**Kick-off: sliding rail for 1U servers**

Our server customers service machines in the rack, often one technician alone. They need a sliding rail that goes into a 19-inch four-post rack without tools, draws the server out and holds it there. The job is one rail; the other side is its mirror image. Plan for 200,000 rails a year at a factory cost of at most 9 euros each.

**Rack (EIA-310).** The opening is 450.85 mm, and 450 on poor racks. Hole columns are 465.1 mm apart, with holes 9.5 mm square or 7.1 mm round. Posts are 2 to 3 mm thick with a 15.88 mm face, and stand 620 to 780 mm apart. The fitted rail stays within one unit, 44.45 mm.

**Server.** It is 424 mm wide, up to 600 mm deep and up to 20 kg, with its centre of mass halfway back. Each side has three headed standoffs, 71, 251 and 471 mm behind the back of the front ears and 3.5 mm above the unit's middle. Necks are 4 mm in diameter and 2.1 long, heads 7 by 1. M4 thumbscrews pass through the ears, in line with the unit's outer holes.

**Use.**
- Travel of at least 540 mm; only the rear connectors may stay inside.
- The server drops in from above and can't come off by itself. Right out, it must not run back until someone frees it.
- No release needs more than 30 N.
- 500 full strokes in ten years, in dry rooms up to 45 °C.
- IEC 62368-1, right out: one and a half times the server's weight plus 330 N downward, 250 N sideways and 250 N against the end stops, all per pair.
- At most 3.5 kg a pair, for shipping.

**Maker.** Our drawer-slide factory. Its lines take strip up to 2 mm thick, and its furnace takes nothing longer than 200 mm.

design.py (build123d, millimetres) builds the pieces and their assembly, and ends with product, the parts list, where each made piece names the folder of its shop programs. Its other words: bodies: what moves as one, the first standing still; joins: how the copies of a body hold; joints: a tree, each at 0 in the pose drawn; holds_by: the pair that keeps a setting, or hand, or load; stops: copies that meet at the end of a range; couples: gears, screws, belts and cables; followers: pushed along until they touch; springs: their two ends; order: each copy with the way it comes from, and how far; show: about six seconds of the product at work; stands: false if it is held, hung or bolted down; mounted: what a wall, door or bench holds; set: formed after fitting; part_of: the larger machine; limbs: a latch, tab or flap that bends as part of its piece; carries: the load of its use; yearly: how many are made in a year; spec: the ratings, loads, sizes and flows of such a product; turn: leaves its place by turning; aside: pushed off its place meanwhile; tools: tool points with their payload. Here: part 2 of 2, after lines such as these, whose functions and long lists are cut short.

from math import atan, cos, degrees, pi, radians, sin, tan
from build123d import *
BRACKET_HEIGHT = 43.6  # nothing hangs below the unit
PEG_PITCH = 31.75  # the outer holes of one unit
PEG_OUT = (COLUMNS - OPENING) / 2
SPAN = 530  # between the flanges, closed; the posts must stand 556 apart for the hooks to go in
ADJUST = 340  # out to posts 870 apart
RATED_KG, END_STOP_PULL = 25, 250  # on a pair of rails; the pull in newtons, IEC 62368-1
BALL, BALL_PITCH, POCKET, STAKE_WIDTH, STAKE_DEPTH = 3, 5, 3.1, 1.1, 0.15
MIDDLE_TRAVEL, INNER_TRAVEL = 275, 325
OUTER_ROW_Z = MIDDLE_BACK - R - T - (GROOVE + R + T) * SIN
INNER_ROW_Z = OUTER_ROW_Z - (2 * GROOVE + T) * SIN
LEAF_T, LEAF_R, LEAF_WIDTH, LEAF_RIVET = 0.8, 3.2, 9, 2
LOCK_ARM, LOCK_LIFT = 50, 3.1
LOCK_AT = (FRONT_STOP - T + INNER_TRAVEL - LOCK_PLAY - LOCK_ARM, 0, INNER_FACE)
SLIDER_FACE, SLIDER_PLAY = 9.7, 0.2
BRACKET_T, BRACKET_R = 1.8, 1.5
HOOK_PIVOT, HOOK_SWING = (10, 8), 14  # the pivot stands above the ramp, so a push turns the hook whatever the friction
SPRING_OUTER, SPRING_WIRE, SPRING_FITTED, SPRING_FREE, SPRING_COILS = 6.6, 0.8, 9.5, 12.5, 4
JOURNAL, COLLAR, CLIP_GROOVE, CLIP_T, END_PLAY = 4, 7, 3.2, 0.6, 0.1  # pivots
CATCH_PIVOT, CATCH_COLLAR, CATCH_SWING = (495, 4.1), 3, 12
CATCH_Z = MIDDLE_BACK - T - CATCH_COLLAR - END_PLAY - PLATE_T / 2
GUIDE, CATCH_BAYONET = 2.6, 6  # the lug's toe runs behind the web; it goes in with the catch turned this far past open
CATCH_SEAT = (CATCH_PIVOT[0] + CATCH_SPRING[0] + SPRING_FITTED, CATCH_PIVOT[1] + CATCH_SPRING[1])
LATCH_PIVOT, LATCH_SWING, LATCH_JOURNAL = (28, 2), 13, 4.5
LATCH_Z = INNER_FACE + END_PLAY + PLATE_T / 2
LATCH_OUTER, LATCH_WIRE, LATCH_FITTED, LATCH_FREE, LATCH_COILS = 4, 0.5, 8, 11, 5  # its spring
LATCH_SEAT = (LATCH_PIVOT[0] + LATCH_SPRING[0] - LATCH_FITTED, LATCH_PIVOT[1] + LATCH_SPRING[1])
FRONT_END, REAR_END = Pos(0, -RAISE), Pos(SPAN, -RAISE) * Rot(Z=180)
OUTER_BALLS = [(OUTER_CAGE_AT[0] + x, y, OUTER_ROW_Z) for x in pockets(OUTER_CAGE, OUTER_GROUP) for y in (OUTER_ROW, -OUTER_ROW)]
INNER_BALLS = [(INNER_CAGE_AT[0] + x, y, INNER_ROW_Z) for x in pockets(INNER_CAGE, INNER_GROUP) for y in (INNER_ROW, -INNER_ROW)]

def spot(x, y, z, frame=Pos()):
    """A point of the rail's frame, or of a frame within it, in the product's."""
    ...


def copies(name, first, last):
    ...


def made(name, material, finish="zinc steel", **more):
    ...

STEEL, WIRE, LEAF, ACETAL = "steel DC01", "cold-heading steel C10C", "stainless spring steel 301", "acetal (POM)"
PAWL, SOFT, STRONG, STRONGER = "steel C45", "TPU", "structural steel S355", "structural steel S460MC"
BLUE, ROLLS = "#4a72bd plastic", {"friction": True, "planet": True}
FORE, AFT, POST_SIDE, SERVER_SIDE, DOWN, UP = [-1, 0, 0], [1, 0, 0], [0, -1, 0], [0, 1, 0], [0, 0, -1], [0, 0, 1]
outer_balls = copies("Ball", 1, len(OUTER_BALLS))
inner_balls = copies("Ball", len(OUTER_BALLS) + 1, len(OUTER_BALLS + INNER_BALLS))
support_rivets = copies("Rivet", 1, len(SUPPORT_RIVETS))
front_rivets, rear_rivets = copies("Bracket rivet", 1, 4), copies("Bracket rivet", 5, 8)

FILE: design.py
front_pegs, rear_pegs, leaf_rivets = copies("Front peg", 1, 2), copies("Peg", 1, 2), copies("Leaf rivet", 1, 2)


def latch_steps(n, bracket, pegs, outward):
    """Builds the front (n = 1) or rear (2) latch into its bracket."""
    return [{"put": [bracket]},
            {"put": pegs, "from": outward, "travel": 10},
            {"put": [f"Hook pivot-{n}"], "from": SERVER_SIDE, "travel": 25},
            {"put": [f"Post hook-{n}"], "from": SERVER_SIDE, "travel": 20},
            {"put": [f"Clip-{n}"], "from": outward, "travel": 5},
            {"put": [f"Spring-{n}"], "from": SERVER_SIDE, "travel": 20}]


product = {
    "name": "1U sliding server rail",
    "yearly": 200000,
    "part_of": "19-inch four-post rack",
    "stands": False,

    "mounted": ["Front bracket-1", "Rear bracket-1"],
    "pieces": {
        **made("Outer member", STRONG, set=True), **made("Intermediate member", STRONG, set=True), **made("Inner member", STRONG, set=True),
        **made("Outer retainer", STEEL, set=True), **made("Inner retainer", STEEL, set=True),
        **made("Support channel", STEEL), **made("Depth slider", STRONG, set=True),
        **made("Front bracket", STRONGER), **made("Rear bracket", STRONG),
        **made("Post hook", PAWL), **made("Catch", PAWL), **made("Server latch", PAWL),
        **made("Peg", WIRE, set=True), **made("Front peg", WIRE, set=True),
        **made("Hook pivot", WIRE, set=True), **made("Catch pivot", WIRE, set=True), **made("Latch pivot", WIRE, set=True),
        **made("Spring", "spring steel", "blackened steel"), **made("Latch spring", "spring steel", "blackened steel"),
        **made("Lock leaf", LEAF, "stainless steel", flexible=True),
        **made("Front release", ACETAL, BLUE), **made("Rear release", ACETAL, BLUE), **made("Lock button", ACETAL, BLUE, set=True),
        **made("Stop buffer", SOFT, "black rubber"), **made("Detent", SOFT, "black rubber"), **made("Drag pad", SOFT, "black rubber"),
        "Ball": {"bought": f"BALL {BALL}"},
        "Clip": {"bought": f"DIN6799 {CLIP_GROOVE}"},
        "Rivet": {"bought": "flat-head semi-tubular rivet 3 x 5, DIN 7338 B", "material": "zinc steel", "finish": "zinc steel", "set": True},
        "Bracket rivet": {"bought": "flat-head semi-tubular rivet 3 x 6, DIN 7338 B", "material": "zinc steel", "finish": "zinc steel", "set": True},
        "Leaf rivet": {"bought": "tubular rivet 2 x 0.3 x 4, DIN 7340, steel", "material": "zinc steel", "finish": "zinc steel", "set": True},
    },
    "bodies": {
        "frame": ["Outer member-1"],
        "slider": ["Depth slider-1", "Drag pad-1", "Rear bracket-1", *rear_pegs, "Hook pivot-2", "Clip-2", "Spring-2", *rear_rivets],
        "front hook": ["Post hook-1", "Front release-1"],
        "rear hook": ["Post hook-2", "Rear release-1"],
        "outer cage": ["Outer retainer-1", *outer_balls[1:]],
        "outer ball": outer_balls[:1],
        "middle": ["Intermediate member-1", "Catch pivot-1", "Clip-3", "Spring-3"],
        "catch": ["Catch-1"],
        "inner cage": ["Inner retainer-1", *inner_balls[1:]],
        "inner ball": inner_balls[:1],
        "inner": ["Inner member-1", "Lock leaf-1", "Lock button-1", *leaf_rivets, "Latch pivot-1", "Latch spring-1", "Stop buffer-1"],
        "latch": ["Server latch-1"],
    },
    "joins": [
        *[[peg, "Front bracket-1", "stake"] for peg in (*front_pegs, "Hook pivot-1")],
        *[[peg, "Rear bracket-1", "stake"] for peg in (*rear_pegs, "Hook pivot-2")],
        ["Catch pivot-1", "Intermediate member-1", "stake"], ["Latch pivot-1", "Inner member-1", "stake"], ["Lock button-1", "Lock leaf-1", "stake"],
        ["Stop buffer-1", "Inner member-1", "press"], ["Detent-1", "Outer member-1", "press"], ["Drag pad-1", "Depth slider-1", "press"],
        ["Front release-1", "Post hook-1", "snap"], ["Rear release-1", "Post hook-2", "snap"],
    ],

    "joints": [
        {"name": "depth", "type": "slide", "on": "frame", "moves": "slider", "at": spot(SPAN / 2, 0, SLIDER_FACE), "axis": [1, 0, 0], "range": [0, ADJUST],
         "holds_by": ["Drag pad-1", "Support channel-1"]},
        {"name": "front release", "type": "hinge", "on": "frame", "moves": "front hook", "at": spot(*HOOK_PIVOT, PEG_OUT, FRONT_END), "axis": [0, -1, 0], "range": [0, HOOK_SWING]},
        {"name": "rear release", "type": "hinge", "on": "slider", "moves": "rear hook", "at": spot(*HOOK_PIVOT, PEG_OUT, REAR_END), "axis": [0, -1, 0], "range": [0, HOOK_SWING]},
        {"name": "middle", "type": "slide", "on": "frame", "moves": "middle", "at": spot(SPAN / 2, 0, OUTER_ROW_Z), "axis": FORE, "range": [0, MIDDLE_TRAVEL],
         "holds_by": ["Detent-1", "Inner member-1"]},
        {"name": "inner", "type": "slide", "on": "middle", "moves": "inner", "at": spot(SPAN / 2, 0, INNER_ROW_Z), "axis": FORE, "range": [0, INNER_TRAVEL],
         "holds_by": ["Detent-1", "Inner member-1"]},
        {"name": "outer cage", "type": "slide", "on": "frame", "moves": "outer cage", "at": spot(SPAN / 2, 0, OUTER_ROW_Z), "axis": FORE, "range": [0, MIDDLE_TRAVEL / 2]},
        {"name": "inner cage", "type": "slide", "on": "middle", "moves": "inner cage", "at": spot(SPAN / 2, 0, INNER_ROW_Z), "axis": FORE, "range": [0, INNER_TRAVEL / 2]},
        {"name": "outer ball", "type": "hinge", "on": "outer cage", "moves": "outer ball", "at": spot(*OUTER_BALLS[0]), "axis": [0, -1, 0]},
        {"name": "inner ball", "type": "hinge", "on": "inner cage", "moves": "inner ball", "at": spot(*INNER_BALLS[0]), "axis": [0, -1, 0]},
        {"name": "catch", "type": "hinge", "on": "middle", "moves": "catch", "at": spot(*CATCH_PIVOT, CATCH_Z), "axis": [0, 1, 0], "range": [0, CATCH_SWING]},
        {"name": "server latch", "type": "hinge", "on": "inner", "moves": "latch", "at": spot(*LATCH_PIVOT, LATCH_Z), "axis": [0, 1, 0], "range": [0, LATCH_SWING]},
    ],
    "couples": [  # a ball rolls on both members, so its retainer travels at half speed
        {"follows": "outer ball", "drive": "middle", "ratio": -180 / pi / BALL, "between": [outer_balls[0], "Intermediate member-1"], **ROLLS},
        {"follows": "outer cage", "drive": "middle", "ratio": 0.5, "between": [outer_balls[0], "Outer member-1"], **ROLLS},
        {"follows": "inner ball", "drive": "inner", "ratio": -180 / pi / BALL, "between": [inner_balls[0], "Inner member-1"], **ROLLS},
        {"follows": "inner cage", "drive": "inner", "ratio": 0.5, "between": [inner_balls[0], "Intermediate member-1"], **ROLLS},
    ],
    "followers": [  # at full stroke these bar the way back: the lock until its button is pressed, the catch until the inner member is home
        {"joint": "catch", "between": ["Catch-1", "Inner member-1", "Outer member-1"], "toward": 1},
        {"joint": "lock", "between": ["Lock leaf-1", "Intermediate member-1", "Inner retainer-1"], "toward": -1},
    ],
    "limbs": [  # the leaf bends all along, not only at its root
        {"name": "lock", "of": "Lock leaf-1", "box": [[0, -LEAF_WIDTH, -1], [LOCK_ARM + 1, LEAF_WIDTH, 11]], "at": spot(*LOCK_AT),
         "axis": [0, 0, 1], "range": [0, LOCK_LIFT], "with": ["Lock button-1"]},
    ],
    "stops": [
        {"joint": "depth", "at": 0, "between": ["Depth slider-1", "Front bracket-1"]},
        {"joint": "depth", "at": ADJUST, "between": ["Depth slider-1", "Support channel-1"]},
        {"joint": "middle", "at": 0, "between": ["Intermediate member-1", "Outer member-1"]},
        {"joint": "middle", "at": MIDDLE_TRAVEL, "between": ["Intermediate member-1", "Outer member-1"]},
        {"joint": "inner", "at": 0, "between": ["Stop buffer-1", "Intermediate member-1"]},
        {"joint": "inner", "at": INNER_TRAVEL, "between": ["Stop buffer-1", "Intermediate member-1"]},
        *[{"joint": "server latch", "at": at, "between": ["Server latch-1", "Inner member-1"]} for at in (0, LATCH_SWING)],
        *[{"joint": joint, "at": at, "between": pair} for at in (0, HOOK_SWING) for joint, pair in (
            ("front release", ["Post hook-1", "Front bracket-1"]), ("rear release", ["Post hook-2", "Rear bracket-1"]))],
    ],
    "springs": [
        *[{"copy": f"Spring-{n}", "from": [base, spot(BRACKET_T, PEG_PITCH / 2, PEG_OUT, end)], "to": [hook, spot(BRACKET_T + SPRING_FITTED, PEG_PITCH / 2, PEG_OUT, end)]}
          for n, base, hook, end in ((1, "frame", "front hook", FRONT_END), (2, "slider", "rear hook", REAR_END))],
        {"copy": "Spring-3", "from": ["middle", spot(*CATCH_SEAT, CATCH_Z)], "to": ["catch", spot(CATCH_SEAT[0] - SPRING_FITTED, CATCH_SEAT[1], CATCH_Z)]},
        {"copy": "Latch spring-1", "from": ["inner", spot(*LATCH_SEAT, LATCH_Z)], "to": ["latch", spot(LATCH_SEAT[0] + LATCH_FITTED, LATCH_SEAT[1], LATCH_Z)]},
    ],

    "order": [
        *[{"group": cage, "steps": [{"put": [holder]}, {"put": balls[::2], "from": UP, "travel": 5}, {"put": balls[1::2], "from": DOWN, "travel": 5}]}
          for cage, holder, balls in (("inner cage", "Inner retainer-1", inner_balls), ("outer cage", "Outer retainer-1", outer_balls))],
        {"group": "lock", "steps": [{"put": ["Lock leaf-1"]}, {"put": ["Lock button-1"], "from": POST_SIDE, "travel": 10}]},
        {"group": "inner", "steps": [
            {"put": ["Inner member-1"]},
            {"put": ["@lock"], "from": POST_SIDE, "travel": 15},
            {"put": leaf_rivets, "from": SERVER_SIDE, "travel": 10},
            *[{"put": [piece], "from": POST_SIDE, "travel": 15} for piece in ("Server latch-1", "Latch pivot-1", "Latch spring-1", "Stop buffer-1")]]},
        {"group": "middle", "steps": [
            {"put": ["Intermediate member-1"]},
            {"put": ["Catch pivot-1"], "from": SERVER_SIDE, "travel": 15},
            {"put": ["Catch-1"], "from": SERVER_SIDE, "travel": 15, "turn": {"at": spot(*CATCH_PIVOT, CATCH_Z), "axis": POST_SIDE, "angle": CATCH_BAYONET}},
            {"put": ["Clip-3"], "from": FORE, "travel": 5},
            {"put": ["Spring-3"], "from": SERVER_SIDE, "travel": 15}]},
        {"group": "front", "steps": latch_steps(1, "Front bracket-1", front_pegs, FORE)},
        {"group": "rear", "steps": latch_steps(2, "Rear bracket-1", rear_pegs, AFT)},
        {"group": "slider", "steps": [{"put": ["Depth slider-1"]}, {"put": ["Drag pad-1"], "from": SERVER_SIDE, "travel": 10}]},
        {"group": "fixed", "steps": [
            {"put": ["Outer member-1"]},
            {"put": ["Support channel-1"], "from": POST_SIDE, "travel": 20},
            {"put": support_rivets, "from": SERVER_SIDE, "travel": 15},
            {"put": ["@slider"], "from": FORE, "travel": SPAN},  # then its tab is bent into the slot
            {"put": ["@front"], "from": FORE, "travel": 80},  # both brackets are riveted with the slider drawn back
            {"put": front_rivets, "from": SERVER_SIDE, "travel": 15}]},
        {"put": ["@inner cage"]},  # the raceways are greased
        {"put": ["@inner"], "from": FORE, "travel": SPAN, "aside": {c: [INNER_TRAVEL / 2 - 2, 0, 0] for c in ["Inner retainer-1", *inner_balls]}},
        {"put": ["@middle"], "from": AFT, "travel": SPAN},  # then its front tab is bent shut
        {"put": ["@outer cage"], "from": FORE, "travel": SPAN},
        {"put": ["@fixed"], "from": FORE, "travel": SPAN + 40},  # then the outer member's closed stop is bent shut
        {"put": ["Detent-1"], "from": SERVER_SIDE, "travel": 15},
        {"put": ["@rear"], "from": POST_SIDE, "travel": 25},
        {"put": rear_rivets, "from": POST_SIDE, "travel": 15},
        {"put": ["Front release-1"], "from": DOWN, "travel": 15},
        {"put": ["Rear release-1"], "from": UP, "travel": 15},
    ],
    "show": [
        {"move": {"depth": 120, "front release": HOOK_SWING, "rear release": HOOK_SWING}, "seconds": 0.8},
        {"move": {"front release": 0, "rear release": 0}, "seconds": 0.3},
        {"move": {"middle": MIDDLE_TRAVEL}, "seconds": 1},
        {"move": {"inner": INNER_TRAVEL}, "seconds": 1.1},
        {"move": {"server latch": LATCH_SWING}, "seconds": 0.4},
        {"move": {"server latch": 0, "lock": LOCK_LIFT}, "seconds": 0.3},
        {"move": {"inner": 0, "lock": 0}, "seconds": 1},
        {"move": {"middle": 0}, "seconds": 0.9},
        {"move": {"depth": 0}, "seconds": 0.5},
    ],
    "carries": [{"on": ["Inner member-1"], "newtons": RATED_KG * 9.81 / 2}],
    "spec": {
        "size": [555, None, BRACKET_HEIGHT],
        "grams": 1460,
        "rated_kg": RATED_KG,
        "loads": [{"joint": joint, "newtons": END_STOP_PULL / 2} for joint in ("middle", "inner")],
        "mates": [["Front bracket-1", "rack 19 rail"], ["Rear bracket-1", "rack 19 rail"]],
        # one push on the release frees the front end and slides it back off its post; the rear end is freed likewise
        "swap": {"pull": AFT, "grip": "Front release-1", "release": "front release", "tools": False},
    },
}
